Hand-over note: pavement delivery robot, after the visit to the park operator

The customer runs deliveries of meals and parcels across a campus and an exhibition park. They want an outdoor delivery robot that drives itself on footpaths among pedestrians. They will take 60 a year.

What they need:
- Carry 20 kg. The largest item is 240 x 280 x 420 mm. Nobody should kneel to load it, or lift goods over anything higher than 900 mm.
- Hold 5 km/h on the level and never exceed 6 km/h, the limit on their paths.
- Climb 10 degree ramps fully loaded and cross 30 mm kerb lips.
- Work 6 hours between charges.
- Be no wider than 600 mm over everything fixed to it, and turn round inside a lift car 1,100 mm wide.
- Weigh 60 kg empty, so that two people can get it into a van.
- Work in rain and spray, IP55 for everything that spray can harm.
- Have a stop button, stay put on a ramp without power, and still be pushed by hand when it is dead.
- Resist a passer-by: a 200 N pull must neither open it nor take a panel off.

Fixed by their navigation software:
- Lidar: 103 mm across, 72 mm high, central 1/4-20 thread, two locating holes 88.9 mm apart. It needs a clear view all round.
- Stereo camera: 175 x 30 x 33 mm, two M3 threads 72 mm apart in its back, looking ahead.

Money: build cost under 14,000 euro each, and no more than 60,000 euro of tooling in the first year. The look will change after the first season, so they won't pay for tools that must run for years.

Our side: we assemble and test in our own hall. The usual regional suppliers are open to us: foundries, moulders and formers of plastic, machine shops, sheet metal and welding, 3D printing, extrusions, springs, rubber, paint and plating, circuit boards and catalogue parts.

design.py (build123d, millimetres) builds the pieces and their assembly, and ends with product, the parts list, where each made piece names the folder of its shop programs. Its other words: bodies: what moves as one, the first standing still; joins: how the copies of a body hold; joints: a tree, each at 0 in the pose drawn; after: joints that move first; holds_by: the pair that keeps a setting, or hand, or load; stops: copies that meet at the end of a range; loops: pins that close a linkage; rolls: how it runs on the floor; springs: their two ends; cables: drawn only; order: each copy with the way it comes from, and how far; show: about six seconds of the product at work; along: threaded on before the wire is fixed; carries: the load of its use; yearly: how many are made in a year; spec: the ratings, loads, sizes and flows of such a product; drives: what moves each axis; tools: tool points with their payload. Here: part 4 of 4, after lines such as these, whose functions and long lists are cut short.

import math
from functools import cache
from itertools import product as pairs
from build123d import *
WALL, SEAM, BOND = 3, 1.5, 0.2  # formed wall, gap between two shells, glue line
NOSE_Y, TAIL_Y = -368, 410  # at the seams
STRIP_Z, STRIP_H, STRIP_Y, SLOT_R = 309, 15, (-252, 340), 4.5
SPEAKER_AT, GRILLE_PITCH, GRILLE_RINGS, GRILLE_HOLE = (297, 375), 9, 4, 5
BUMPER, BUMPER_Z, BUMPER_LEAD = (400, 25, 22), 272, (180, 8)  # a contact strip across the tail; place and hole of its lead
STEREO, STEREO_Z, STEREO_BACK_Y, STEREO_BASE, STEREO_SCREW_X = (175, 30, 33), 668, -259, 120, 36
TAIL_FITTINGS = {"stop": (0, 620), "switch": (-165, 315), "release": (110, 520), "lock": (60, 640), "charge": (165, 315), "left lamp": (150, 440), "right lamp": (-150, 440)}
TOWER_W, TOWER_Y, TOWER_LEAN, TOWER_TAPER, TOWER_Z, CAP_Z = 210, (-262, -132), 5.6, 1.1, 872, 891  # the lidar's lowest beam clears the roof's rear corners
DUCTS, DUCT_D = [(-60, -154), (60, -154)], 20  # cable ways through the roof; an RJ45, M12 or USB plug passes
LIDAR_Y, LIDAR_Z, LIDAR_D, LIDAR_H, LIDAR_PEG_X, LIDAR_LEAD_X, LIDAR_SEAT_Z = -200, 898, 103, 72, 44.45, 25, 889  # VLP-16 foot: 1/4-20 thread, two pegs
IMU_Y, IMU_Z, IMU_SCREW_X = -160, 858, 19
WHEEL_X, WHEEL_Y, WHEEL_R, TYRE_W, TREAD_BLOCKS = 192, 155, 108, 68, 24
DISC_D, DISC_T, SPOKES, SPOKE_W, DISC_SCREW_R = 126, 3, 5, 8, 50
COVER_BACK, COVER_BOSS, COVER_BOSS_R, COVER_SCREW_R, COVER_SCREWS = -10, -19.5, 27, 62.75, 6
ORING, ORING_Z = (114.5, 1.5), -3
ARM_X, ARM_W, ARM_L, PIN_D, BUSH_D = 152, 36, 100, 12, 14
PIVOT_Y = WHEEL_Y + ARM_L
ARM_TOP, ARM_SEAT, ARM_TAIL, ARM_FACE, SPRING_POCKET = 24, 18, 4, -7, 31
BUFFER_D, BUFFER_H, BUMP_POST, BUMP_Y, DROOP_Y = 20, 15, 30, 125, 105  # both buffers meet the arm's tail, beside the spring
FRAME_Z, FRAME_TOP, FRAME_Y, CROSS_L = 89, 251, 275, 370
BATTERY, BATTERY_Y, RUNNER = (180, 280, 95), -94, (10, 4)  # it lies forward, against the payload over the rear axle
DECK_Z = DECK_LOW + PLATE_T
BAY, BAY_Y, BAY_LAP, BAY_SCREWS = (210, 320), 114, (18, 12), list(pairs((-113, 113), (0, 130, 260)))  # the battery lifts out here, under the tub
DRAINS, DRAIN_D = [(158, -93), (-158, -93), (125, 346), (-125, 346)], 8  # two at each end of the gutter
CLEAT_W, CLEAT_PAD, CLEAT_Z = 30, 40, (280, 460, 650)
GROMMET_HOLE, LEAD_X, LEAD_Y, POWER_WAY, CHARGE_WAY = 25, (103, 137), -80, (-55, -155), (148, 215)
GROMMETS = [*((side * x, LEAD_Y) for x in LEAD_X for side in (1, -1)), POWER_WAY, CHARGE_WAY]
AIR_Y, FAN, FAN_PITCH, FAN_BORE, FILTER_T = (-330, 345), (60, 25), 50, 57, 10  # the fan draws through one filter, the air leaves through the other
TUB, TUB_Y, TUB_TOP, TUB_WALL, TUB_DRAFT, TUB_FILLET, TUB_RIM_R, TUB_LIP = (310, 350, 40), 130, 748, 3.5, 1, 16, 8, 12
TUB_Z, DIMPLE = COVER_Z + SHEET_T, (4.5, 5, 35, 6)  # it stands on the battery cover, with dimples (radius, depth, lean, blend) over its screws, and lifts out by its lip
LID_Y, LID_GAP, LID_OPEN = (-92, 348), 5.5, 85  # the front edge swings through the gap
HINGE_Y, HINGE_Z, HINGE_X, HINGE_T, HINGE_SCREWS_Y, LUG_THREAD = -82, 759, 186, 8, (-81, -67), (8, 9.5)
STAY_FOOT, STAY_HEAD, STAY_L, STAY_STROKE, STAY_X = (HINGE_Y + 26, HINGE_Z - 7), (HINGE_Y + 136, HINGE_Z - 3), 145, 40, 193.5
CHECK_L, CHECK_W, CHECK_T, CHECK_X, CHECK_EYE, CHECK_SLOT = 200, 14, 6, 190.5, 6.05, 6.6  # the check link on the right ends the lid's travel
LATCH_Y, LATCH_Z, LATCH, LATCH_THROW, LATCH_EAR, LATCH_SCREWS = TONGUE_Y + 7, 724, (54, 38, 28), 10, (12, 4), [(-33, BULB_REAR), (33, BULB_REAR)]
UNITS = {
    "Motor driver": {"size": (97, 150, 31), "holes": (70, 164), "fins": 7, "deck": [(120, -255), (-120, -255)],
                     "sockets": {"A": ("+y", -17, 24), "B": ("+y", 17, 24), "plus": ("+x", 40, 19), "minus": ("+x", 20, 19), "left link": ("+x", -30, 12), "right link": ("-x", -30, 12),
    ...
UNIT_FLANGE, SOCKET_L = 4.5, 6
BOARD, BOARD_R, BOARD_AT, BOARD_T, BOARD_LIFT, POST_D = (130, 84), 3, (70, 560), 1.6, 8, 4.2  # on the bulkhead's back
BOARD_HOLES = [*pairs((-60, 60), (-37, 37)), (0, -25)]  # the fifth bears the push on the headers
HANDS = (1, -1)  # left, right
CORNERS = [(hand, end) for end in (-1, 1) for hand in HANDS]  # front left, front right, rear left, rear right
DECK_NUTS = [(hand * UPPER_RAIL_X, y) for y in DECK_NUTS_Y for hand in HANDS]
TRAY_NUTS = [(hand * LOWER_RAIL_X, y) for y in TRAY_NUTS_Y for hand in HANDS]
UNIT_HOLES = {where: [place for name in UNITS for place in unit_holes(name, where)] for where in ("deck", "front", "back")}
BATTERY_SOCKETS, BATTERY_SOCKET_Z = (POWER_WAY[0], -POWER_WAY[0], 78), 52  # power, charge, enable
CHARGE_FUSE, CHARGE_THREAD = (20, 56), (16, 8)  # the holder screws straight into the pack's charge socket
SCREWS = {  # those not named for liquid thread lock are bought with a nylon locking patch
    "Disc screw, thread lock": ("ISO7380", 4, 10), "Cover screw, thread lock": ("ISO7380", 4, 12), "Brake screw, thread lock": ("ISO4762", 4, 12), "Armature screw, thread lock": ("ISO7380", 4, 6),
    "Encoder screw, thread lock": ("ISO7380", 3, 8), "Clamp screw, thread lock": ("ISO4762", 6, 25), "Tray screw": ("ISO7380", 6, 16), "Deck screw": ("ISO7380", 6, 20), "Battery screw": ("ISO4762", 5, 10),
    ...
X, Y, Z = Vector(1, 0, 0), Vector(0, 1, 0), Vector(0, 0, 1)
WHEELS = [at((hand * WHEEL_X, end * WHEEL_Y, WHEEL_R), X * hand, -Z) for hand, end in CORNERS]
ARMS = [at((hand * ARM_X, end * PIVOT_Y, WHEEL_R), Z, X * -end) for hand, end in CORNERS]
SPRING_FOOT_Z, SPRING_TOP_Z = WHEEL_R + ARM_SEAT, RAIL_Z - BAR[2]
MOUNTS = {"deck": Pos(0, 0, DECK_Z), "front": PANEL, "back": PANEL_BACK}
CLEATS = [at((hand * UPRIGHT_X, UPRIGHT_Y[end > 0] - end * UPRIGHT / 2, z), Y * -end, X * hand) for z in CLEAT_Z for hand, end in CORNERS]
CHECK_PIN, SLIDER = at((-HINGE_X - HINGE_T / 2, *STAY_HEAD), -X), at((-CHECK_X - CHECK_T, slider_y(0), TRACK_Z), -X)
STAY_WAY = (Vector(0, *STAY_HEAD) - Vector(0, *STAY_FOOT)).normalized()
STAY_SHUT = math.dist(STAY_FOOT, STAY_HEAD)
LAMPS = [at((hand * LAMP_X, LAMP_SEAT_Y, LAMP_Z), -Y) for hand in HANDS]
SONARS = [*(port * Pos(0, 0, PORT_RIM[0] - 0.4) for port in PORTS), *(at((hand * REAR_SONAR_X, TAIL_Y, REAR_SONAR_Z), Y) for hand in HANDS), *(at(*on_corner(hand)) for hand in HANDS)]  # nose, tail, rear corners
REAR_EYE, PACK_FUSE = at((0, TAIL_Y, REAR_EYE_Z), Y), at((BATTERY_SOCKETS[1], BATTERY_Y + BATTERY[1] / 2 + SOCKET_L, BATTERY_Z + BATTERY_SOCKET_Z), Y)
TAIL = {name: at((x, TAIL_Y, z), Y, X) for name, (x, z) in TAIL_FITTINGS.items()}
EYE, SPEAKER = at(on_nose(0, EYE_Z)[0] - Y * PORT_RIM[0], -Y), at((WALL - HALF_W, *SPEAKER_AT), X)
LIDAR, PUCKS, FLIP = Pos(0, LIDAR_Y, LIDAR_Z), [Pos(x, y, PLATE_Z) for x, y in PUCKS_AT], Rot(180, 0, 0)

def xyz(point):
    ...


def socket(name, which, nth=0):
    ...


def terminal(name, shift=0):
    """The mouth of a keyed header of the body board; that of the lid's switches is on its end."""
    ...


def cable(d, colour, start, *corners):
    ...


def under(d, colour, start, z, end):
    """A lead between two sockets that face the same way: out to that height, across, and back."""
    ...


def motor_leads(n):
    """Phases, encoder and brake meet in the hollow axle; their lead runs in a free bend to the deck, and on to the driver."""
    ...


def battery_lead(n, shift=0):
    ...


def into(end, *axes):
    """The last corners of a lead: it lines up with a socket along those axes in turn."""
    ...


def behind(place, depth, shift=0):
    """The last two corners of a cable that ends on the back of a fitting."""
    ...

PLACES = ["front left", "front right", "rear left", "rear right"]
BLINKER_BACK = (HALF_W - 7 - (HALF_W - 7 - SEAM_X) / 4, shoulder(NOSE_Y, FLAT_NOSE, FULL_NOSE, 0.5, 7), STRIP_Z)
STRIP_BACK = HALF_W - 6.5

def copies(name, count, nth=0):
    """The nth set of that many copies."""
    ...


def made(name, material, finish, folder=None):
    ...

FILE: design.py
def unit(bought, material, finish, grams, *threads, **words):
    return {"bought": bought, "material": material, "finish": finish, "grams": grams, **({"threads": list(threads)} if threads else {}), **words}


def thread(male, d, pitch, start, end, x=0, y=0):
    return {"male": male, "d": d, "pitch": pitch, "from": [x, y, start], "to": [x, y, end]}


def put(names, way=Z, travel=60, **words):
    return {"put": [names] if isinstance(names, str) else names, "from": xyz(way), "travel": travel, **words}


def group(name, first, *steps):
    return {"group": name, "steps": [{"put": [first] if isinstance(first, str) else first}, *steps]}


GREY, WHITE, FRAME_PAINT, ANODISED = "#a9b0ba", "#f2f2f4", "black paint", "black anodised aluminium"
STEEL, PLATE = "mild steel S235", "aluminium 5052-H32"
MOTOR = "frameless outer-rotor hub motor 117 x 20, 27 slots, 30 poles, 24 V 250 W, 6 N m rated, 15 N m peak"
ENCODER = "magnetic ring encoder 60 mm, 4096 counts, with commutation outputs that are zeroed after fitting"
BRAKE = "permanent-magnet holding brake 88 mm, armature on a leaf spring, 12 N m, 24 V 11 W, shut without power"
GAS_SPRING, STOP = "gas spring with eyes 6/15, stroke 40, length 145, 100 N", "emergency stop button 22 mm, 40 mm head, twist release, 2 NC"
LATCH_UNIT, LIDAR_UNIT = "motor-driven slam latch 24 V 8 W, sprung bolt with deadlock, 10 mm throw, pulls 50 N, with cable release and sealed switches for bolt and striker", "16-beam lidar 103 mm, 12 V 8 W, IP67"
LAMP = "LED headlight 52 mm, 24 V 4 W, IP67, M10 stud"
PANEL_THREAD = thread(True, 22, 1.5, -0.5, -13)

MADE = {
    **{name: entry for piece in ("Front shell", "Rear shell", "Lid", "Belly pan") for name, entry in made(piece, "ASA", f"{GREY} plastic").items()},
    **{name: entry for side in ("Left", "Right") for part, colour in (("lower", GREY), ("upper", WHITE)) for name, entry in made(f"{side} {part} flank", "ASA", f"{colour} plastic").items()},
    **{name: entry for piece in ("Front plate", "Camera bezel", "Lidar tower", "Tower cap", "Front carrier", "Nose bracket", "Tail bracket", "Sensor collar") for name, entry in made(piece, "PA12", f"{GREY} paint").items()},
    **{name: entry for piece in ("Tail sill", "Tail fork", "Tower saddle", "Left lid rail", "Right lid rail", "Lid rib", "Striker rib", "Latch guard") for name, entry in made(piece, "PA12", "grey plastic").items()},
    **{name: entry for piece in ("Pivot member", "Cross member", "Post", "Upper rail", "Lower rail", "Spring bar", "Spring seat", "Pivot lug") for name, entry in made(piece, STEEL, FRAME_PAINT).items()},
    **{name: entry for piece in ("Deck", "Battery cover", "Tail brace", "Roof plate", "Bulkhead", "Battery tray", "Battery clamp", "Flank cleat", "Camera bracket", "Lid liner", "Wheel disc") for name, entry in made(piece, PLATE, "aluminium").items()},
    **{name: entry for piece in ("Hub", "Hub cover") for name, entry in made(piece, "aluminium 6061-T6", ANODISED).items()},
    **{name: entry for piece in ("Swing arm", "Spring guide", "Stator carrier", "Hinge lug", "Check link", "Check track") for name, entry in made(piece, "aluminium 6061-T6", "aluminium").items()},
    **{name: entry for piece in ("Tub collar", "Deck seal", "Rain kerb", "Cap gasket", "Lidar gasket") for name, entry in made(piece, "foam", "black foam").items()},
    **{name: entry for piece in ("Lower flank rib", "Upper flank rib", "Lap strip", "Front splash wall", "Rear splash wall") for name, entry in made(piece, "ASA", f"{GREY} plastic").items()},
    **made("Axle", "steel C45", "zinc steel"), **made("Pivot pin", "stainless steel 303", "stainless steel"), **made("Clamp plate", "structural steel S355", "zinc steel"), **made("Coil spring", "spring steel", "zinc steel"),
    **made("Upright", "aluminium 6063-T6", "aluminium"), **made("Cargo tub", "HDPE", "dark grey plastic"), **made("Body board", "FR4", "green plastic"), **made("Cover gasket", "rubber", "black rubber"),
    **made("Hinge pin", "stainless steel 303", "stainless steel"), **made("Striker", "stainless steel 304", "stainless steel"),
}
BOUGHT = {
    **{name: {"bought": f"{standard} M{d}x{length}", "finish": "stainless steel"} for name, (standard, d, length) in SCREWS.items()},
    **{name: {"bought": bought} for bought, names in (
        ("CLINCH M5", ("Tray nut", "Roof nut")), ("CLINCH M4", ("Bracket nut",)), ("INSERT M5x10", ("Lid insert", "Plate insert", "Sill insert", "Fork insert")), ("INSERT M4x8", ("Tower insert", "Striker insert")),
        ("BEARING 6004", ("Cover bearing inner ring", "Cover bearing outer ring")), ("BEARING 6002", ("Hub bearing inner ring", "Hub bearing outer ring")), (f"ORING {ORING[0]}x{ORING[1]}", ("Cover O-ring",)),
        ("DIN6799 9", ("Pin clip",)), ("ISO4035 M10", ("Headlight nut",)), ("ISO4035 M12", ("Aerial nut",)), ("STANDOFF M3x12", ("Board standoff",)), ("ISO7089 M5", ("Bulkhead washer",)),
        ("INSERT M4x6", ("Liner insert",)), ("TAPPING 2.9x9.5", ("Inertial unit screw",))) for name in names},
    "Pan washer": unit("large or penny washer ISO7093 M6, 18 x 1.6, zinc steel", "zinc steel", "zinc steel", 2.79),
    "Rivet nut": unit("blind rivet nut M6, flat head, sheet 0.5-3, steel", "zinc steel", "zinc steel", 4.28, thread(False, 6, 1, -7.5, -14)),
    "Slot nut": unit("T-slot nut for profile, slot 5, M5, drop-in with ball, steel", "mild steel", "zinc steel", 2.2, thread(False, 5, 0.8, 0.8, -3.7)),
    "Buffer post": unit("male-female hexagon standoff M6 x 30 + 10, 10 across flats, steel", "zinc steel", "zinc steel", 20, thread(True, 6, 1, -1.5, -10), thread(False, 6, 1, BUMP_POST, BUMP_POST - 12)),
    "Slider screw": unit("shoulder screw 6 x 10, M5, ISO 7379, stainless, with locking patch", "stainless steel", "stainless steel", 5.9, thread(True, 5, 0.8, -2.4, -9.5)),
    "Liner screw": unit("pan head shoulder screw DIN 923 M4 x 2.5, stainless, with locking patch", "stainless steel", "stainless steel", 2, thread(True, 4, 0.7, -1, -6)),
    "Stay screw": unit("shoulder screw 6 x 7, M5, ISO 7379, stainless, with locking patch", "stainless steel", "stainless steel", 5.2, thread(True, 5, 0.8, -2.4, -9.5)),
    "Lidar screw": unit("button head screw 1/4-20 UNC x 5/8, stainless", "stainless steel", "stainless steel", 5, thread(True, 6.35, 1.27, 0, -15.9)),
    "Panel nut": unit("panel ring nut M22 x 1.5, pa6", "pa6", "grey plastic", 4, thread(False, 22, 1.5, -WALL, -WALL - 6)),
    "Key": unit("parallel key DIN6885 A 6 x 6 x 14, steel C45", "steel C45", "steel", 3.59),
    "Arm bush": unit("flanged plain bush 12 x 14 x 12, flange 20, plastic", "filled pa6 with solid lubricant", "dark grey plastic", 0.94),
    "Hinge bush": unit("flanged plain bush 6 x 8 x 8, flange 12, plastic", "filled pa6 with solid lubricant", "dark grey plastic", 0.35),
    "Shaft seal": unit("rotary shaft seal 20 x 35 x 7, type AS, nbr", "rubber NBR", "black rubber", 10),
    "Shim": unit("shim ring DIN988 15 x 21 x 0.5, steel", "steel", "steel", 0.67),
    "Lead seal": unit("cable sealing plug for an 11 mm bore and an 8 mm lead", "rubber EPDM", "black rubber", 1),
    "Hatch gasket": unit("self-adhesive EPDM foam tape 6 x 2", "foam", "black foam", 2),
    **{name: unit("self-adhesive EPDM foam tape 3 x 2", "foam", "grey foam", 1) for name in ("Nose gasket", "Tail gasket", "Left step gasket", "Right step gasket")},
    "Camera gasket": unit("self-adhesive EPDM foam tape 9 x 3.5", "foam", "black foam", 2),
    "Lid seal": unit("self-adhesive hollow D seal 14 x 18.5, wall 1.5, soft EPDM sponge, 30 N a metre at 2.5 mm, joined to a ring", "rubber EPDM", "black rubber", 60),
    "Air filter": unit("filter cassette for a 60 mm fan, washable mat, IP55", "ABS", "black plastic", 14),
    "Drain hose": unit("PVC hose 8 x 6, 500 long", "PVC", "clear", 14),
    "Grommet": unit("rubber membrane grommet for a 25 mm hole in a 4 mm panel, cables to 19", "rubber EPDM", "black rubber", 3, flexible=True),
    **{name: unit(f"rubber buffer {BUFFER_D} x {BUFFER_H} M6, one stud", "rubber NR", "black rubber", 11, thread(True, 6, 1, 0, -8)) for name in ("Bump buffer", "Droop buffer")},
    "Tyre": unit("solid rubber tyre 8.5 x 2.7 inch, block tread, for a 134 mm rim", "rubber EPDM", "black rubber", 1250),
    "Motor stator": unit(MOTOR, "electrical steel", "copper", 760), "Motor rotor": unit(MOTOR, "steel", "steel", 300),
    "Encoder board": unit(ENCODER, "FR4", "green plastic", 10), "Encoder ring": unit(ENCODER, "ferrite", "dark grey plastic", 14),
    "Brake magnet": unit(BRAKE, "steel", "blackened steel", 380), "Brake armature": unit(BRAKE, "steel", "steel", 110), "Brake spring": unit(BRAKE, "spring steel", "blackened steel", 8, flexible=True),
    "Gas spring tube": unit(GAS_SPRING, STEEL, "black paint", 45), "Gas spring rod": unit(GAS_SPRING, "steel C35", "chrome", 23),
    "Latch body": unit(LATCH_UNIT, "steel", "zinc steel", 150),
    "Latch bolt": unit(LATCH_UNIT, "steel", "chrome", 36),
    "Battery": unit("lithium-ion battery pack 7S12P, 25.2 V 60 Ah, 1512 Wh, 60 A rated, 100 A peak, with protection board, thermistor and enable input, in a sealed IP67 case with handle", "ABS", "#2456a8 plastic", 7600,
                    {"male": False, "d": CHARGE_THREAD[0], "pitch": 1.5, **{end: [BATTERY_SOCKETS[1], BATTERY[1] / 2 + SOCKET_L - deep, BATTERY_SOCKET_Z] for end, deep in (("from", 0), ("to", CHARGE_THREAD[1]))}}),
    "Charge fuse": unit("in-line fuse holder on a two-pole M16 plug, IP67, with a 15 A 58 V fuse that breaks 1000 A", "PA6", "black plastic", 25, thread(True, CHARGE_THREAD[0], 1.5, 0, 1 - CHARGE_THREAD[1])),
    "Charge diode": unit("ideal-diode module 60 V 30 A, potted, minus looped through", "aluminium", "black paint", 70),
    "Brake relay": unit("relay module, 2 force-guided changeover contacts 6 A, 24 V 0.7 W coil with suppressor, varistor across the load", "PA6", "grey plastic", 60),
    "Release buffer": unit("DC buffer module with its own NiMH cells, 0.2 A charger with blocking diode, and 3 A fuse, in an aluminium case; gives a regulated 24 V 2 A for 25 minutes", "aluminium", "black paint", 480),
    "Sensor hub": unit("USB 3 hub, 5 ports with locking plugs, 5 V 0.3 W", "aluminium", "black paint", 90),
    "Motor driver": unit("dual-channel hub motor driver 18 to 36 V, 15 A rated, 30 A peak a channel, with encoder inputs and a brake contact that closes once both channels hold torque; CAN and brake line are looped through", "aluminium", "black paint", 420),
    "Contactor": unit("DC contactor 100 A with precharge circuit, 24 V coil with suppressor", "PA6", "black plastic", 210),
    "Breaker": unit("DC circuit breaker 60 A, surface mount", "PA6", "black plastic", 130),
    "Fuse box": unit("blade fuse box, 4 ways 50, 10, 10 and 5 A, with a 100 A minus bar and three M6 studs on it", "PA6", "black plastic", 170),
    "Body converter": unit("buck-boost DC-DC converter 18 to 36 V in, 24 V 5 A out, short-circuit-proof, sealed", "aluminium", "aluminium", 260),
    "Safety relay": unit("configurable two-channel safety relay 24 V 2 W with one instant input and one that is off-delayed by 1.5 s, monitored reset, instant status output and 3 A fuse", "PA6", "yellow plastic", 200),
    "Amplifier": unit("audio amplifier 24 V, 10 W into 8 ohm, sealed", "aluminium", "black paint", 70),
    "Lidar box": unit("lidar interface box 12 V, fused, with Ethernet socket, in a die-cast case", "aluminium", "black paint", 130),
    "Satellite aerial": unit("GNSS and Wi-Fi puck aerial 48 mm, M12 stud, IP67", "ABS", "black plastic", 50, thread(True, 12, 1.75, 0, -16)),
    "Computer converter": unit("DC-DC converter 24 V to 19 V 5 A, sealed", "aluminium", "aluminium", 260),
    "Router converter": unit("DC-DC converter 24 V to 12 V 5 A, sealed", "aluminium", "aluminium", 260),
    "Computer": unit("embedded GPU computer 19 V 40 W with CAN, USB 3, Ethernet, audio and digital lines", "aluminium", "dark grey paint", 900),
    "Router": unit("LTE and Wi-Fi router 12 V 6 W with satellite receiver", "aluminium", "dark grey paint", 280),
    "Fan": unit("sealed axial fan 60 x 25, 24 V 2 W, 38 m3/h, IP55", "PBT-GF30", "black plastic", 64),
    "Lidar": unit(LIDAR_UNIT, "aluminium", "#10181c paint", 690, thread(False, 6.35, 1.27, 0, 9)), "Lidar top": unit(LIDAR_UNIT, "aluminium", "#8c8478 paint", 140),
    "Inertial unit": unit("inertial measurement unit, USB 5 V 0.5 W, IP67", "aluminium", "orange paint", 25),
    "Stereo camera": unit("stereo depth camera 175 x 30 x 33, 120 mm base, USB 5 V 2 W", "aluminium", "black paint", 166, *(thread(False, 3, 0.5, 0, 7, hand * STEREO_SCREW_X) for hand in HANDS)),
    **{name: unit("wide-angle camera 26 mm, 160 degrees, USB 5 V 1 W, IP67", "aluminium", "black paint", 35) for name in ("Front camera", "Rear camera")},
    "Bumper strip": unit("self-adhesive safety edge 25 x 22, 400 long, 2 NC, IP67", "rubber EPDM", "black rubber", 130),
    "Ultrasonic sensor": unit("ultrasonic range sensor 24 mm, USB 5 V 0.2 W, IP67", "PBT", "black plastic", 14),
    "Headlight": unit(LAMP, "aluminium", "chrome", 70, thread(True, 10, 1.5, 0, -14)), "Headlight lens": unit(LAMP, "PC", "clear", 10),
    "Light strip": unit("LED marker strip 590 x 15, 24 V 3 W, IP67", "PVC", "white plastic", 70),
    "Blinker": unit("flexible LED blinker strip 66 x 12, 24 V 1 W, IP67", "PVC", "#30343a plastic", 7),
    "Tail lamp": unit("LED tail lamp 48 mm, 24 V 1 W, IP67, M22 body", "PC", "red plastic", 28, PANEL_THREAD),
    "Speaker": unit("waterproof speaker 88 mm, 8 ohm 5 W", "ABS", "black plastic", 140),
    "Blanking plug": unit("snap-in hole plug for a 38 mm hole", "PA6", "white plastic", 6),
    "LTE aerial": unit("LTE puck aerial 48 mm, M12 stud, IP67", "ABS", "black plastic", 50, thread(True, 12, 1.75, 0, -16)),
    "Emergency stop body": unit(STOP, "pa6", "black plastic", 14, PANEL_THREAD), "Emergency stop head": unit(STOP, "pa6", "red plastic", 14), "Emergency stop contacts": unit(STOP, "pa6", "grey plastic", 28),
    "Main switch": unit("key switch 22 mm, 2 positions, maintained, 1 NO, 10 A, IP65", "PA6", "black plastic", 56, PANEL_THREAD),
    "Brake release switch": unit("key switch 22 mm, 2 positions, spring return, 2 NO, 10 A, IP65", "PA6", "black plastic", 56, PANEL_THREAD),
    "Latch key cylinder": unit("key cylinder with pull cable, 12 mm stroke, IP65, M22 body", "zinc", "chrome", 70, PANEL_THREAD),
    "Charge socket": unit("charge socket, two poles, 60 V 20 A, with cap, IP67, M22 body", "PA6", "black plastic", 30, PANEL_THREAD),
}

ARM_SET = {"Swing arm": 1, "Arm bush": 2, "Clamp plate": 1, "Clamp screw, thread lock": 4, "Axle": 1, "Key": 1, "Shim": 1, "Lead seal": 1, "Stator carrier": 1, "Motor stator": 1,
           "Encoder board": 1, "Encoder screw, thread lock": 2, "Brake magnet": 1, "Brake screw, thread lock": 3, "Cover bearing inner ring": 1, "Hub bearing inner ring": 1}
WHEEL_SET = {"Hub": 1, "Hub cover": 1, "Motor rotor": 1, "Encoder ring": 1, "Cover O-ring": 1, "Shaft seal": 1, "Cover bearing outer ring": 1, "Hub bearing outer ring": 1,
             "Cover screw, thread lock": COVER_SCREWS, "Brake spring": 1, "Brake armature": 1, "Armature screw, thread lock": 3, "Tyre": 1, "Wheel disc": 1, "Disc screw, thread lock": SPOKES}
DROOP = math.degrees(math.atan2(WHEEL_R + ARM_TAIL - FRAME_Z - BUFFER_H, PIVOT_Y - DROOP_Y + BUFFER_D / 2))
BUMP_EDGE = (SPRING_TOP_Z - BUMP_POST - BUFFER_H - WHEEL_R, PIVOT_Y - BUMP_Y + BUFFER_D / 2)  # above and beyond the pivot
BUMP = math.degrees(math.atan2(*BUMP_EDGE) - math.asin(ARM_TOP / math.hypot(*BUMP_EDGE)))


def body_of(n, pieces):
    return [copy for name, count in pieces.items() for copy in copies(name, count, n)]


def corner_joins(n):
    k = n + 1
    return [[f"{a}-{k}", f"{b}-{k}", how] for a, b, how in (
        ("Stator carrier", "Axle", "press"), ("Motor stator", "Stator carrier", "glue"), ("Motor rotor", "Hub", "glue"), ("Encoder ring", "Hub", "glue"),
        ("Cover bearing outer ring", "Hub cover", "press"), ("Hub bearing outer ring", "Hub", "press"), ("Lead seal", "Axle", "press"),
        ("Shaft seal", "Hub cover", "press"), ("Tyre", "Hub", "press"))] + [[bush, f"Swing arm-{k}", "press"] for bush in copies("Arm bush", 2, n)]


def wheel_steps(n):
    """One motor wheel, built on the bench; a press with a guided ram leads the stator into the magnet ring."""
    out, k = X * CORNERS[n][0], n + 1
    return [
        group(f"core {k}", f"Axle-{k}", put(f"Key-{k}"), put(f"Stator carrier-{k}", out), put(f"Motor stator-{k}", out), put(f"Encoder board-{k}", out), put(copies("Encoder screw, thread lock", 2, n), out),
              put(f"Shim-{k}", out), put(f"Lead seal-{k}", -out), put(f"Brake magnet-{k}", -out, 100), put(copies("Brake screw, thread lock", 3, n), -out)),
        group(f"cover {k}", f"Hub cover-{k}", put([f"Cover bearing inner ring-{k}", f"Cover bearing outer ring-{k}"], out), put(f"Shaft seal-{k}", -out), put(f"Cover O-ring-{k}", out),
              put([f"Brake spring-{k}", f"Brake armature-{k}"], out), put(copies("Armature screw, thread lock", 3, n), out)),
        group(f"wheel {k}", f"Hub-{k}", put([f"Hub bearing inner ring-{k}", f"Hub bearing outer ring-{k}"], -out, 80), put(f"Encoder ring-{k}", -out, 80),
              put(f"Motor rotor-{k}", -out, 80), put(f"@core {k}", -out, 80), put(f"@cover {k}", -out, 80), put(copies("Cover screw, thread lock", COVER_SCREWS, n), -out),
              put(f"Tyre-{k}", out, 80), put(f"Wheel disc-{k}", out), put(copies("Disc screw, thread lock", SPOKES, n), out)),
        put(f"@wheel {k}", out, 140), put(f"Clamp plate-{k}", -Z), put(copies("Clamp screw, thread lock", 4, n), -Z)]


def arm_steps(n):
    (hand, end), k = CORNERS[n], n + 1
    return [group(f"arm {k}", f"Swing arm-{k}", put(f"Arm bush-{2 * k - 1}", X * -end, 20), put(f"Arm bush-{2 * k}", X * end, 20)), put(f"Coil spring-{k}", -Z, 70),
            {"put": [f"@arm {k}"], "path": [[0, 0, -7], [0, -end * 36, 0], [hand * 120, 0, 0]]}, put(f"Pivot pin-{k}", X * hand), put(f"Pin clip-{k}", Y * hand, 15),
            {"put": [f"Droop buffer-{k}"], "path": [[0, 0, 9], [hand * 60, 0, 0]]}]


def sonar_step(n, name="Ultrasonic sensor"):
    return put(f"{name}-{n + 1}", SONARS[n].z_axis.direction)


def flank_steps(n):
    """The lower and upper flank of one side. Set by spacers in their seams, they are bonded to the cleats on the robot, and later come off with them."""
    side, out, k = ("Left", "Right")[n], X * HANDS[n], n + 1
    return [
        group(f"lower flank {k}", f"{side} lower flank-1", put([f"Lower flank rib-{k}", f"Lap strip-{k}"], -out), put(f"{side} step gasket-1"),
              put([f"Light strip-{k}", f"Blinker-{k}"], out), sonar_step(4 + n), *([put("Speaker-1", -out)] if n else [])),
        group(f"upper flank {k}", f"{side} upper flank-1", put(f"Upper flank rib-{k}", -out), put(f"Blanking plug-{k}", out)),
        put(f"@lower flank {k}", out, 100), put(f"@upper flank {k}", out, 100)]


def on_uprights(name, rear):
    """The cleats, or their screws, of the front or the rear uprights."""
    return [copy for level in range(len(CLEAT_Z)) for copy in copies(name, 2, 2 * level + rear)]


def mounted(where):
    """The units on one face, and their screws."""
    first = sum(len(UNIT_HOLES[face]) for face in list(MOUNTS)[:list(MOUNTS).index(where)])
    return ([copy for name, unit in UNITS.items() for copy in copies(name, len(unit.get(where, [])))],
            [f"Unit screw, thread lock-{first + k + 1}" for k in range(len(UNIT_HOLES[where]))])


LID_FRAME = ["Left lid rail-1", "Right lid rail-1", *copies("Lid rib", 2), "Striker rib-1"]
LINER_INSERTS, LINER_FIXINGS = ([*copies(f"Liner {part}", 4), *copies(f"Striker {part}", 2)] for part in ("insert", "screw"))
PANEL_FITTINGS = ["Main switch-1", "Brake release switch-1", "Latch key cylinder-1", "Charge socket-1", *copies("Tail lamp", 2)]

product = {
    "name": "Outdoor delivery robot",
    "yearly": 60,
    "pieces": {**MADE, **BOUGHT},
    "bodies": {
        "chassis": [],
        **{f"{place} arm": body_of(n, ARM_SET) for n, place in enumerate(PLACES)},
        **{f"{place} wheel": body_of(n, WHEEL_SET) for n, place in enumerate(PLACES)},
        "lid": ["Lid-1", *LID_FRAME, "Lid liner-1", "Striker-1", *LINER_INSERTS, *LINER_FIXINGS, *copies("Lid insert", 2), *copies("Hinge pin", 2), "Stay screw-2", "Stay screw-3"],
        "stay rod": ["Gas spring rod-1"], "stay tube": ["Gas spring tube-1"], "check link": ["Check link-1", "Slider screw-1"], "bolt": ["Latch bolt-1"],
    },
    # "press" on an insert means set with heat, and on a clinch nut pressed until the sheet flows into its groove; "crimp" is a rivet nut's upset sleeve
    # The bearings' outer rings have retaining compound beside their press
    # "glue" is structural adhesive on shells, lid and motor parts, the tape's own backing on foam, and silicone on lamps, sensors, speaker and hoses
    # The tower's skirt and feet are bedded in silicone, which leaves the two weep holes open and is not drawn
    # A tyre is stretched onto its knurled hub and clamped by the wheel disc, so that it can be changed.
    "joins": [
        *([f"Post-{n + 1}", f"{member} member-{1 + (end > 0)}", "weld"] for n, (_, end) in enumerate(CORNERS) for member in ("Pivot", "Cross")),
        *([f"{rail} rail-{side}", f"{member}-{end}", "weld"] for rail, member in (("Lower", "Pivot member"), ("Upper", "Cross member"), ("Lower", "Spring bar")) for side, end in pairs((1, 2), (1, 2))),
        *([f"Spring seat-{n + 1}", f"Upper rail-{n % 2 + 1}", "weld"] for n in range(4)),
        *([lug, f"Pivot member-{end + 1}", "weld"] for end in (0, 1) for lug in copies("Pivot lug", 4, end)),
        *([f"Rivet nut-{n + 1}", f"{'Lower' if n < len(TRAY_NUTS) else 'Upper'} rail-{n % 2 + 1}", "crimp"] for n in range(len(TRAY_NUTS + DECK_NUTS))),
        *(join for n in range(4) for join in corner_joins(n)),
        *([nut, plate, "press"] for name, count, plate in (("Tray nut", 4, "Battery tray-1"), ("Roof nut", 4, "Roof plate-1"), ("Bracket nut", 1, "Camera bracket-1"), ("Tower insert", 4, "Lidar tower-1"),
                                                         ("Plate insert", 4, "Front carrier-1"), ("Sill insert", 2, "Front carrier-1"), ("Fork insert", 2, "Tail fork-1"),
                                                         ("Board standoff", len(BOARD_HOLES), "Bulkhead-1")) for nut in copies(name, count)),
        *([nut, "Tail sill-1", "press"] for nut in copies("Sill insert", 2, 1)),
        *([piece, f"{side} lid rail-1", how] for k, side in ((1, "Left"), (2, "Right")) for piece, how in ((f"Lid insert-{k}", "press"), (f"Liner insert-{2 * k - 1}", "press"), (f"Hinge pin-{k}", "glue"))),
        *([nut, "Striker rib-1", "press"] for nut in ("Liner insert-2", "Liner insert-4", *copies("Striker insert", 2))),
        *([f"Hinge bush-{k}", f"Hinge lug-{k}", "press"] for k in (1, 2)),
        *([piece, "Lid-1", "glue"] for piece in LID_FRAME),
        *([piece, "Roof plate-1", "glue"] for piece in ("Lid seal-1", "Tub collar-1", "Rain kerb-1", "Latch guard-1", *copies("Drain hose", len(DRAINS)))),
        *([piece, "Deck-1", "glue"] for piece in ("Cover gasket-1", "Deck seal-1", *copies("Drain hose", len(DRAINS)))),
        *([piece, "Belly pan-1", "glue"] for piece in ("Nose bracket-1", "Tail bracket-1", "Front splash wall-1", "Rear splash wall-1")),
        *([piece, "Rear shell-1", "glue"] for piece in ("Tail sill-1", "Tail fork-1", "Rear camera-1", "Bumper strip-1", *copies("Ultrasonic sensor", 2, 1), *copies("Tail gasket", 2))),
        *([piece, "Front shell-1", "glue"] for piece in ("Front carrier-1", "Camera bezel-1", "Tower saddle-1", *copies("Sensor collar", 2), *copies("Ultrasonic sensor", 2), *copies("Nose gasket", 2))),
        ["Cargo tub-1", "Battery cover-1", "rests"], ["Hatch gasket-1", "Front carrier-1", "glue"], ["Camera gasket-1", "Stereo camera-1", "glue"],
        *([gasket, "Tower cap-1", "glue"] for gasket in ("Cap gasket-1", "Lidar gasket-1")), ["Front camera-1", "Front plate-1", "glue"], ["Speaker-1", "Right lower flank-1", "glue"],
        *([f"Flank cleat-{n + 1}", f"{('Left', 'Right')[n % 2]} {'lower' if n < 4 else 'upper'} flank-1", "glue"] for n in range(len(CLEATS))),
        *([f"{piece}-{k}", f"{side} {part} flank-1", how] for k, side in ((1, "Left"), (2, "Right")) for piece, part, how in (
            ("Light strip", "lower", "glue"), ("Blinker", "lower", "glue"), ("Lower flank rib", "lower", "glue"), ("Lap strip", "lower", "glue"), ("Upper flank rib", "upper", "glue"), ("Blanking plug", "upper", "snap"))),
        *([piece, f"{side} lower flank-1", "glue"] for k, side in ((5, "Left"), (6, "Right")) for piece in (f"{side} step gasket-1", f"Ultrasonic sensor-{k}")),
    ],
    # An arm's range ends where it first touches a buffer, which gives a little more under a blow; its coil spring holds it against the robot's weight
    # The lidar's rotor, the fan, the brakes' armatures, the stop button and the keys move as sold and have no joint here
    # The lid is lifted by hand once the bolt is drawn, and slams shut over the sprung bolt; its hollow seal puts about 20 N on the bolt.
    # Once both switches close, the motor's cam blocks the bolt. Without power a key in the tail lifts this deadlock and draws the bolt.
    "joints": [
        *({"name": f"{place} spring", "type": "hinge", "on": "chassis", "moves": f"{place} arm", "at": xyz(arm.position), "axis": [-end, 0, 0], "range": [-round(DROOP, 1), round(BUMP, 1)], "holds_by": "load"}
          for place, arm, (_, end) in zip(PLACES, ARMS, CORNERS)),
        *({"name": f"{place} wheel", "type": "hinge", "on": f"{place} arm", "moves": f"{place} wheel", "at": xyz(wheel.position), "axis": [1, 0, 0]} for place, wheel in zip(PLACES, WHEELS)),
        {"name": "latch", "type": "slide", "on": "chassis", "moves": "bolt", "at": [0, LATCH_Y, LATCH_Z], "axis": [0, 1, 0], "range": [0, LATCH_THROW]},
        {"name": "lid", "type": "hinge", "on": "chassis", "moves": "lid", "at": [0, HINGE_Y, HINGE_Z], "axis": [1, 0, 0], "range": [0, LID_OPEN], "after": {"latch": LATCH_THROW},
         "holds_by": ["Gas spring tube-1", "Gas spring rod-1"]},
        {"name": "check link", "type": "hinge", "on": "lid", "moves": "check link", "at": [-CHECK_X, *STAY_HEAD], "axis": [1, 0, 0]},
        {"name": "stay foot", "type": "hinge", "on": "chassis", "moves": "stay rod", "at": [STAY_X, *STAY_FOOT], "axis": [1, 0, 0]},
        {"name": "stay", "type": "slide", "on": "stay rod", "moves": "stay tube", "at": [STAY_X, *STAY_HEAD], "axis": list(STAY_WAY), "range": [round(STAY_L - STAY_STROKE - STAY_SHUT, 1), round(STAY_L - STAY_SHUT, 1)]},
    ],
    "loops": [{"between": ["stay tube", "lid"], "at": [STAY_X, *STAY_HEAD], "axis": [1, 0, 0]},
              {"between": ["chassis", "check link"], "type": "slot", "along": [0, 1, 0], "at": xyz(SLIDER.position), "axis": [1, 0, 0]}],
    "stops": [
        *({"joint": f"{place} spring", "at": round(angle, 1), "between": [f"Swing arm-{n + 1}", f"{buffer} buffer-{n + 1}"]} for n, place in enumerate(PLACES) for angle, buffer in ((-DROOP, "Droop"), (BUMP, "Bump"))),
        {"joint": "lid", "at": LID_OPEN, "between": ["Slider screw-1", "Check track-1"]}, {"joint": "lid", "at": 0, "between": ["Lid liner-1", "Lid seal-1"]},
        {"joint": "latch", "at": LATCH_THROW, "between": ["Latch bolt-1", "Latch body-1"]},
    ],
    "springs": [{"copy": f"Coil spring-{n + 1}", "from": ["chassis", [hand * ARM_X, end * WHEEL_Y, SPRING_TOP_Z]], "to": [f"{PLACES[n]} arm", [hand * ARM_X, end * WHEEL_Y, SPRING_FOOT_Z]]} for n, (hand, end) in enumerate(CORNERS)],
    # The controller keeps to 5.9 km/h, to 0.5 m/s on ramps and 0.25 m/s in reverse, and to 1.5 m/s2, less on a slope; loaded, the front wheels would lift at about 4 m/s2.
    "drives": [
        *({"joint": f"{place} wheel", "by": [f"Motor stator-{n + 1}", f"Motor rotor-{n + 1}"], "rated": 6, "peak": 15, "speed": 870, "brake": True} for n, place in enumerate(PLACES)),
        {"joint": "latch", "by": ["Latch body-1", "Latch bolt-1"], "rated": 50, "peak": 80, "speed": 20},
    ],
    "rolls": {"along": [0, -1, 0], "wheels": [[f"{place} wheel", f"Tyre-{n + 1}"] for n, place in enumerate(PLACES)]},
    "tools": [{"on": "Cargo tub-1", "at": [0, TUB_Y, TUB_Z + TUB_WALL], "payload_kg": 20}],
    "carries": [{"on": ["Cargo tub-1"], "newtons": 200}],
    # Rails
    #   25.2 V (21 to 29.4), 100 A peak, two single cores of 10 mm2: battery > 60 A breaker > fuse box, and its minus bar > battery. The main switch closes the pack's enable line.
    #   25.2 V drives, 50 A fuse, single cores of 10 mm2: fuse box > contactor, which precharges > plus of both motor drivers, each set to draw 30 A at most; minus of each driver > minus bar.
    #   29.4 V charge, 10 A, 2 x 1.5 mm2: 20 A socket > ideal diode > 15 A fuse on the pack. The socket's pins are dead without a charger.
    #   19 V, 5 A: fuse box (10 A) > computer converter > computer, which gives 5 V over USB to cameras, inertial unit and ultrasonic sensors; those at the rear hang on the sensor hub (0.5 A).
    #   12 V, 5 A: fuse box (5 A) > router converter > router, and lidar box > lidar.
    #   24 V regulated, 5 A: fuse box (10 A) > body converter > fan, amplifier, safety relay (3 A fuse), body board (3 A fuse) and the release buffer's charger.
    #   24 V reserve, 2 A: release buffer (own cells, 3 A fuse) > brake release key > brake relay's resting contacts > brakes.
    # The safety relay reads both contacts of the stop button and of the bumper strip, and feeds the contactor's coil and the brake relay. The computer reads it, can open it, and alone resets it.
    # The stop button is on the delayed input, for a stop of category 1 to IEC 60204-1: at the status output the computer slows the wheels at 1.5 m/s2 and parks; the relay then opens, whatever the computer does.
    # The brake relay's coil runs through the brake contacts of both drivers in series; its working contacts feed the four brakes (1.8 A). So the brakes open only once all four motors hold torque.
    # To park, the drivers open their contacts and drop the torque 0.2 s later; the bumper strip or a driver's fault shuts the brakes at once.
    # A dead robot is pushed with the release key held: that needs neither pack, breaker, fuse box nor converter, and works only while the brake relay rests.
    # The body board switches headlights, blinkers, marker and tail lamps and the latch, and reads the latch's two switches in series: lid shut and bolt out.
    # Each motor lead holds three phases of 2.5 mm2 (11 A rated, 30 A peak), the screened encoder cores and the brake pair, and plugs into its own channel of the driver on its side.
    # The drivers hang on the computer's CAN bus, the body board on USB, the amplifier on the audio output, LTE and satellite aerial on the router.
    # Each lead of a shell or the tower ends in a keyed plug at its unit, and is plugged last, through the hatch or from the bay with the tub lifted out.
    # A lead of several cores is drawn as one round cable, a flat one by its thickness, without plugs, ties and service loops
    "cables": [
        *(lead for n in range(4) for lead in motor_leads(n)),
        cable(7, "red", battery_lead(0, -4), {"y": 100}, {"z": 222}, {"y": POWER_WAY[1]}, {"z": 306}, *into(socket("Breaker", "in"), "x")),
        cable(7, "black", battery_lead(0, 4), {"y": 100}, {"z": 222}, {"y": POWER_WAY[1]}, {"z": 285}, {"x": socket("Fuse box", "minus").position.X, "z": 325}, socket("Fuse box", "minus")),
        cable(6, "black", PACK_FUSE * Pos(0, 0, CHARGE_FUSE[1]), {"y": CHARGE_WAY[1]}, {"x": CHARGE_WAY[0]}, *into(socket("Charge diode", "pack"), "z")),
        cable(6, "black", socket("Charge diode", "socket"), {"y": 262}, {"x": TAIL_FITTINGS["charge"][0], "y": 300, "z": TAIL_FITTINGS["charge"][1]}, TAIL["charge"] * Pos(0, 0, -28)),
        cable(3, "black", battery_lead(2), {"y": CHARGE_WAY[1] - 6}, {"x": CHARGE_WAY[0]}, {"z": TAIL_FITTINGS["switch"][1]}, {"y": 334}, *into(TAIL["switch"] * Pos(0, 0, -42), "x")),
        cable(7, "red", socket("Breaker", "out"), socket("Fuse box", "in")),
        cable(7, "orange", socket("Fuse box", "drives"), socket("Contactor", "in")),
        cable(7, "orange", socket("Contactor", "left"), {"z": 335}, {"x": 205, "y": socket("Motor driver", "plus").position.Y}, *into(socket("Motor driver", "plus"), "z")),
        cable(7, "orange", socket("Contactor", "right"), {"z": 335}, {"x": 0, "y": socket("Motor driver", "plus", 1).position.Y}, *into(socket("Motor driver", "plus", 1), "z")),
        *(cable(7, "black", socket("Fuse box", f"{side} return"), {"z": 322}, {"x": x, "y": socket("Motor driver", "minus", n).position.Y}, *into(socket("Motor driver", "minus", n), "z"))
          for n, (side, x) in enumerate((("left", 205), ("right", -20)))),
        *(under(4, "black", socket("Fuse box", way), 313, socket(f"{way.title()} converter", "in")) for way in ("computer", "router", "body")),
        under(4, "black", socket("Computer converter", "out"), 322, socket("Computer", "supply")),
        under(4, "black", socket("Router converter", "router"), 322, socket("Router", "supply")),
        under(4, "black", socket("Router converter", "lidar"), 322, socket("Lidar box", "supply")),
        cable(3, "black", socket("Body converter", "fan"), {"z": DECK_Z + FILTER_T + FAN[1] / 2}, {"y": AIR_Y[0] + FAN[0] / 2}),
        cable(4, "black", socket("Body converter", "board"), terminal("supply")),
        cable(3, "black", socket("Body converter", "amplifier"), socket("Amplifier", "supply")),
        under(4, "black", socket("Body converter", "relay"), 450, socket("Safety relay", "supply")),
        under(4, "yellow", socket("Contactor", "coil"), 320, socket("Safety relay", "coil")),
        cable(4, "yellow", socket("Safety relay", "brakes"), {"z": 330}, {"x": 174}, *into(socket("Brake relay", "supply"), "y", "z")),
        cable(4, "yellow", socket("Brake relay", "brakes"), {"x": 174}, {"y": -135}, {"x": 226, "y": -180}, *into(socket("Motor driver", "left link"), "y")),
        cable(3, "yellow", socket("Brake relay", "coil"), {"x": 168}, {"y": -138}, {"x": 219, "y": -183}, *into(socket("Motor driver", "left contact"), "y")),
        cable(3, "yellow", socket("Motor driver", "right contact"), socket("Motor driver", "left contact", 1)),
        cable(3, "black", socket("Body converter", "buffer"), {"z": 298}, {"y": -62}, {"x": 160}, {"y": 40}, {"y": 60, "z": socket("Release buffer", "in").position.Z}, *into(socket("Release buffer", "in"), "y")),
        cable(4, "yellow", socket("Release buffer", "out"), {"x": 164}, {"z": TAIL_FITTINGS["release"][1]}, {"y": 316}, *into(TAIL["release"] * Pos(-4, 0, -42), "x")),
        cable(4, "yellow", socket("Brake relay", "release"), {"y": 48}, {"z": 306}, {"x": 172, "z": 345}, {"z": TAIL_FITTINGS["release"][1]}, {"y": 324}, *into(TAIL["release"] * Pos(4, 0, -42), "x")),
        cable(5, "yellow", socket("Safety relay", "stop"), {"x": 178}, {"y": 200}, {"y": 280, "z": TAIL_FITTINGS["stop"][1]}, {"y": 322}, *into(TAIL["stop"] * Pos(5, 0, -47), "x")),

        cable(4, "yellow", socket("Safety relay", "bumper"), {"x": BUMPER_LEAD[0]}, {"y": 352}, {"z": BUMPER_Z}, {"y": TAIL_Y - 2 * WALL}),
        under(4, "yellow", socket("Computer", "relay"), 664, socket("Safety relay", "computer")),
        cable(4, "purple", socket("Computer", "bus"), {"x": -200}, {"z": 340}, {"y": socket("Motor driver", "right link", 1).position.Y, "z": 300}, *into(socket("Motor driver", "right link", 1), "z")),
        cable(5, "purple", socket("Motor driver", "left link", 1), socket("Motor driver", "right link")),
        cable(5, "blue", socket("Computer", "ethernet"), socket("Router", "ethernet")),
        cable(5, "blue", socket("Lidar box", "ethernet"), {"x": 204}, *into(socket("Router", "lidar"), "z")),
        cable(5, "blue", socket("Lidar box", "lidar"), {"x": 45}, {"z": 660}, {"x": DUCTS[1][0], "y": DUCTS[1][1], "z": 710}, {"z": TOWER_Z - 4}, {"x": LIDAR_LEAD_X, "y": LIDAR_Y}, {"z": LIDAR_Z - 5}),
        cable(3, "grey", socket("Computer", "board"), {"z": 655}, {"x": 25, "y": -110}, {"z": BOARD_AT[1] + 20}, {"x": BOARD[0] / 2 - BOARD_AT[0] - 2}),
        cable(3, "grey", socket("Computer", "eye"), {"x": 0}, {"y": -280}, *behind(EYE, 30)),
        cable(3, "grey", socket("Computer", "left sonar"), {"x": 20}, {"x": 150, "y": -250}, *behind(SONARS[0], 22)),
        cable(3, "grey", socket("Computer", "right sonar"), {"x": -190}, {"y": -230}, *behind(SONARS[1], 22)),
        cable(4, "grey", socket("Computer", "hub"), {"x": -190}, {"z": 300}, {"x": -176, "y": -112}, {"y": 30}, {"x": socket("Sensor hub", "computer").position.X, "y": 80, "z": socket("Sensor hub", "computer").position.Z},
              socket("Sensor hub", "computer")),
        *(cable(3, "grey", socket("Sensor hub", f"port {k}"), {"x": 4 * k - 167}, {"y": y}, {"z": sensor.position.Z}, *way, *behind(sensor, deep)) for k, (sensor, deep, y, way) in enumerate((
            (SONARS[5], 22, 329, []), (SONARS[3], 22, 324, [{"x": -110}]), (SONARS[2], 22, 319, [{"x": 30}]), (SONARS[4], 22, 314, [{"x": 122}]), (REAR_EYE, 30, 309, [{"x": -50}])))),
        cable(4, "grey", socket("Computer", "stereo"), {"z": 650}, {"x": -65, "y": -210, "z": STEREO_Z}, {"y": STEREO_BACK_Y}),
        cable(4, "grey", socket("Computer", "imu"), {"z": 655}, {"y": DUCTS[0][1], "z": 700}, {"z": IMU_Z + 9}, {"x": -14}),
        under(3, "grey", socket("Computer", "audio"), 674, socket("Amplifier", "audio")),
        cable(4, "grey", socket("Amplifier", "speaker"), {"z": 468}, {"y": -70}, {"x": -180}, {"y": 230, "z": SPEAKER_AT[1]}, {"y": SPEAKER_AT[0]}, SPEAKER * Pos(0, 0, 22)),
        cable(3, "black", socket("Router", "aerial"), {"z": 690}, *into(PUCKS[1] * Pos(0, 0, -16), "xy")),
        cable(3, "black", socket("Router", "puck"), PUCKS[0] * Pos(0, 0, -16)),
        *(cable(3, "black", terminal("headlights", -2 * hand), {"z": 495}, {"y": -62}, {"x": hand * 230}, {"y": -220}, *behind(lamp, 14)) for hand, lamp in zip(HANDS, LAMPS)),
        *(cable(3, "black", terminal(f"{side} blinker"), {"z": 483 + 3 * hand}, {"y": -56}, {"x": hand * 184}, {"z": STRIP_Z}, {"y": -262}, {"x": hand * BLINKER_BACK[0], "y": BLINKER_BACK[1]})
          for hand, side in zip(HANDS, ("left", "right"))),
        *(cable(3, "black", terminal("markers", -3 * hand), {"z": 455}, {"y": -46}, {"x": hand * 170}, {"z": STRIP_Z}, {"x": hand * STRIP_BACK}) for hand in HANDS),
        cable(3, "black", terminal("markers"), {"z": TAIL_FITTINGS["right lamp"][1]}, {"y": -76}, {"x": -186}, {"y": 355}, *behind(TAIL["right lamp"], 28, -4)),
        cable(3, "black", *behind(TAIL["left lamp"], 28, -4)[::-1], *behind(TAIL["right lamp"], 28, 4)),
        cable(3, "black", terminal("latch"), {"z": 502}, {"y": -76}, {"x": -168}, {"y": 250, "z": 680}, {"y": 318}, {"x": -10}, {"y": LATCH_Y + 26}, {"z": LATCH_Z - LATCH[2] / 2}),
        cable(3, "black", terminal("lid"), {"x": -175}, {"y": 250, "z": 690}, {"y": 324}, {"x": -20}, {"y": LATCH_Y + 26}, {"z": LATCH_Z - LATCH[2] / 2}),
        cable(3, "black", TAIL["lock"] * Pos(0, 0, -28), {"y": LATCH_Y + 16}, {"z": 675}, {"x": 18}, {"z": LATCH_Z - LATCH[2] / 2}),
    ],
    # The frame is welded and coated before its rivet nuts go in, and the leads are laid as their units go on; neither is a step here
    # The axles' clamp screws are tightened to 5 N m.
    "order": [
        {"put": ["Pivot member-1"]}, put(copies("Lower rail", 2), Y), put("Pivot member-2", Y), put(copies("Spring bar", 2), -Z), put(copies("Pivot lug", 8)), put(copies("Post", 4)),
        put(copies("Cross member", 2)), put(copies("Upper rail", 2)), put(copies("Spring seat", 4), -Z),
        put(copies("Rivet nut", len(TRAY_NUTS + DECK_NUTS)), Z, 20), put(copies("Buffer post", 4), -Z, 20), put(copies("Bump buffer", 4), -Z, 20),
        put(copies("Spring guide", 4), -Z, 20), put(copies("Guide screw", 4), -Z, 20),
        *(step for n in range(4) for step in arm_steps(n)),
        group("tray", "Battery tray-1", put(copies("Tray nut", 4), -Z), put("Battery clamp-1"), put(copies("Battery screw", 2))), put("@tray", Z, 170), put(copies("Tray screw", 4)),
        group("deck", "Deck-1", put([*copies("Grommet", len(GROMMETS)), "Cover gasket-1"]), put([*mounted("deck")[0], *copies("Air filter", 2)]), put("Fan-1"), put("Deck seal-1", -Z),
              put(mounted("deck")[1] + copies("Fan screw", 4) + copies("Filter screw", 4)), put(copies("Upright", 4)), put(copies("Upright screw", 4), -Z)),
        put("@deck"), put(copies("Deck screw", len(DECK_NUTS))),
        *(put(copies("Slot nut", count, nth), Z, 500) for count, nth in ((4, 0), (4, 1), (2, 8), (4, 2), (2, 6), (2, 7))),
        *(put(on_uprights(name, rear), -Y if rear else Y) for name in ("Flank cleat", "Cleat screw") for rear in (0, 1)),
        group("pan", "Belly pan-1", put(["Nose bracket-1", "Tail bracket-1", "Front splash wall-1", "Rear splash wall-1"], Z, 180)), put("@pan", -Z, 200), put(copies("Pan washer", 4), -Z), put(copies("Pan screw", 4), -Z),
        *(step for n in range(4) for step in wheel_steps(n)),
        group("bulkhead", "Bulkhead-1", put(copies("Board standoff", len(BOARD_HOLES)), -Y), *(put(pieces, way) for where, way in (("front", -Y), ("back", Y)) for pieces in mounted(where)),
              put("Body board-1", Y), put(copies("Board screw", len(BOARD_HOLES)), Y)),
        put("@bulkhead", -Y, 100), put(copies("Bulkhead washer", 4), -Y), put(copies("Bulkhead screw", 4), -Y), put("Tail brace-1", Y), put(copies("Brace screw", 2), Y),
        group("camera", "Camera bracket-1", put("Bracket nut-1", Y, 10), put("Stereo camera-1", -Y), put(copies("Camera screw, thread lock", 2), Y), put("Camera gasket-1", -Y)),
        group("roof", "Roof plate-1", put([*copies("Roof nut", 4), "Tub collar-1"], -Z), put([f"Grommet-{len(GROMMETS) + k}" for k in (1, 2)]), put(["Check track-1", "Latch guard-1", "Satellite aerial-1", "LTE aerial-1"]),
              put([*copies("Lug screw", 2, 2), *copies("Aerial nut", 2)], -Z),
              put(["Latch body-1", "Latch bolt-1"], -Z), put(copies("Latch screw", 2), -Z), put("@camera", -Z), put(copies("Bracket screw, thread lock", 2), -Z)),
        put("@roof", Z, 120), put(copies("Roof screw", 4)), put(copies("Drain hose", len(DRAINS)), Z, 520), put(["Rain kerb-1", "Lid seal-1"]),
        # The battery goes in, and is changed, through the bay: it is lowered onto the tray and slid forward under the front clamp.
        {"put": ["Battery-1"], "path": [[0, BAY_Y - BATTERY_Y, 0], [0, 0, 660]]}, put("Battery clamp-2", Z, 660), put(copies("Battery screw", 2, 1), Z, 660), put("Charge fuse-1", Y, 20),
        {"put": ["Battery cover-1"], "path": [[0, 0, 20], [0, TUB_Y - BAY_Y, 0], [0, 0, 500]]}, put(copies("Battery cover screw", len(BAY_SCREWS)), Z, 520), put("Cargo tub-1", Z, 520),
        group("tail", "Rear shell-1", put("Tail sill-1", -Y), put(copies("Sill insert", 2, 1), -Z), group("fork", "Tail fork-1", put(copies("Fork insert", 2))), put("@fork", -Y),
              *(put(fitting, Y) for fitting in PANEL_FITTINGS), put(["Emergency stop body-1", "Emergency stop head-1"], Y), put(["Rear camera-1", "Bumper strip-1", *copies("Ultrasonic sensor", 2, 1)], Y),
              put(copies("Panel nut", len(TAIL)), -Y), put("Emergency stop contacts-1", -Y), put("Tail gasket-1", X), put("Tail gasket-2", -X)),
        put("@tail", Y, 100), put(copies("Fork screw", 2)),
        group("lid", "Lid-1", put(LID_FRAME, -Z), put(LINER_INSERTS, -Z), put(["Lid insert-1", "Hinge pin-1"], X), put(["Lid insert-2", "Hinge pin-2"], -X),
              put("Lid liner-1", -Z), put("Striker-1", -Z), put(LINER_FIXINGS, -Z), put("Check link-1", -X), put("Stay screw-3", -X),
              *(step for k, hand in enumerate(HANDS, 1) for step in (group(f"lug {k}", f"Hinge lug-{k}", put(f"Hinge bush-{k}", X * -hand)), put(f"@lug {k}", X * hand)))),
        put("@lid", Z, 80, aside={"Latch bolt-1": [0, LATCH_THROW, 0]}), put(copies("Lug screw", 4), -Z), put("Slider screw-1", -X),
        put(["Gas spring rod-1", "Gas spring tube-1"], X), put(copies("Stay screw", 2), X),
        group("carrier", "Front carrier-1", put(copies("Plate insert", 4), -Y), put(copies("Sill insert", 2), -Z)),
        group("nose", "Front shell-1", put("@carrier", Y), put("Camera bezel-1", Y), put("Tower saddle-1", -Z), *(sonar_step(n, name) for name in ("Sensor collar", "Ultrasonic sensor") for n in range(2)),
              *(put([f"Headlight-{k}", f"Headlight lens-{k}"], -Y) for k in (1, 2)), put(copies("Headlight nut", 2), Y), put("Nose gasket-1", X), put("Nose gasket-2", -X)),
        put("@nose", -Y, 320), put(copies("Sill screw", 4), -Z, 130), put("Bezel screw-1", -Y),
        *(step for n in range(2) for step in flank_steps(n)),
        group("tower", "Lidar tower-1", put(copies("Tower insert", 4)), put("Inertial unit-1"), put(copies("Inertial unit screw", 2))), put("@tower"), put(copies("Tower screw", 4), Z, 140),
        group("lidar", "Tower cap-1", put("Cap gasket-1", -Z), put("Lidar gasket-1"), put(["Lidar-1", "Lidar top-1"]), put("Lidar screw-1", -Z)), put("@lidar"), put(copies("Cap screw", 4)),
        group("front plate", "Front plate-1", put("Front camera-1", -Y)), put("Hatch gasket-1", -Y), put("@front plate", -Y), put(copies("Plate screw", 4), -Y),
    ],
    "show": [
        {"light": True, "seconds": 0.4}, {"move": {"roll": 700}, "seconds": 2.2},
        *({"move": {f"{place} spring": angle for place in axle}, "seconds": 0.2} for axle in (PLACES[:2], PLACES[2:]) for angle in (6, 0)),
        {"move": {"latch": LATCH_THROW}, "seconds": 0.4}, {"move": {"lid": LID_OPEN}, "seconds": 1.4}, {"move": {"lid": 0}, "seconds": 1.2}, {"move": {"latch": 0}, "seconds": 0.2},
    ],
    # The mean draw is 200 W: rolling 55, brakes 44, computer 40, lamps 16, lidar and sensors 12, router, fan, relay and contactor 15, losses 18. Nine tenths of the pack last 6.8 h.
    # IP55 is the aim for the bay, the wheel motors, the battery and the room over the deck; the pan is open to the wheels.
    "spec": {"grams": 60000, "size": [None, None, LIDAR_Z + LIDAR_H], "volts": 25.2, "watts": 200, "ip": 55, "run_hours": 6, "use": "vehicle, outdoor, wet"},
}
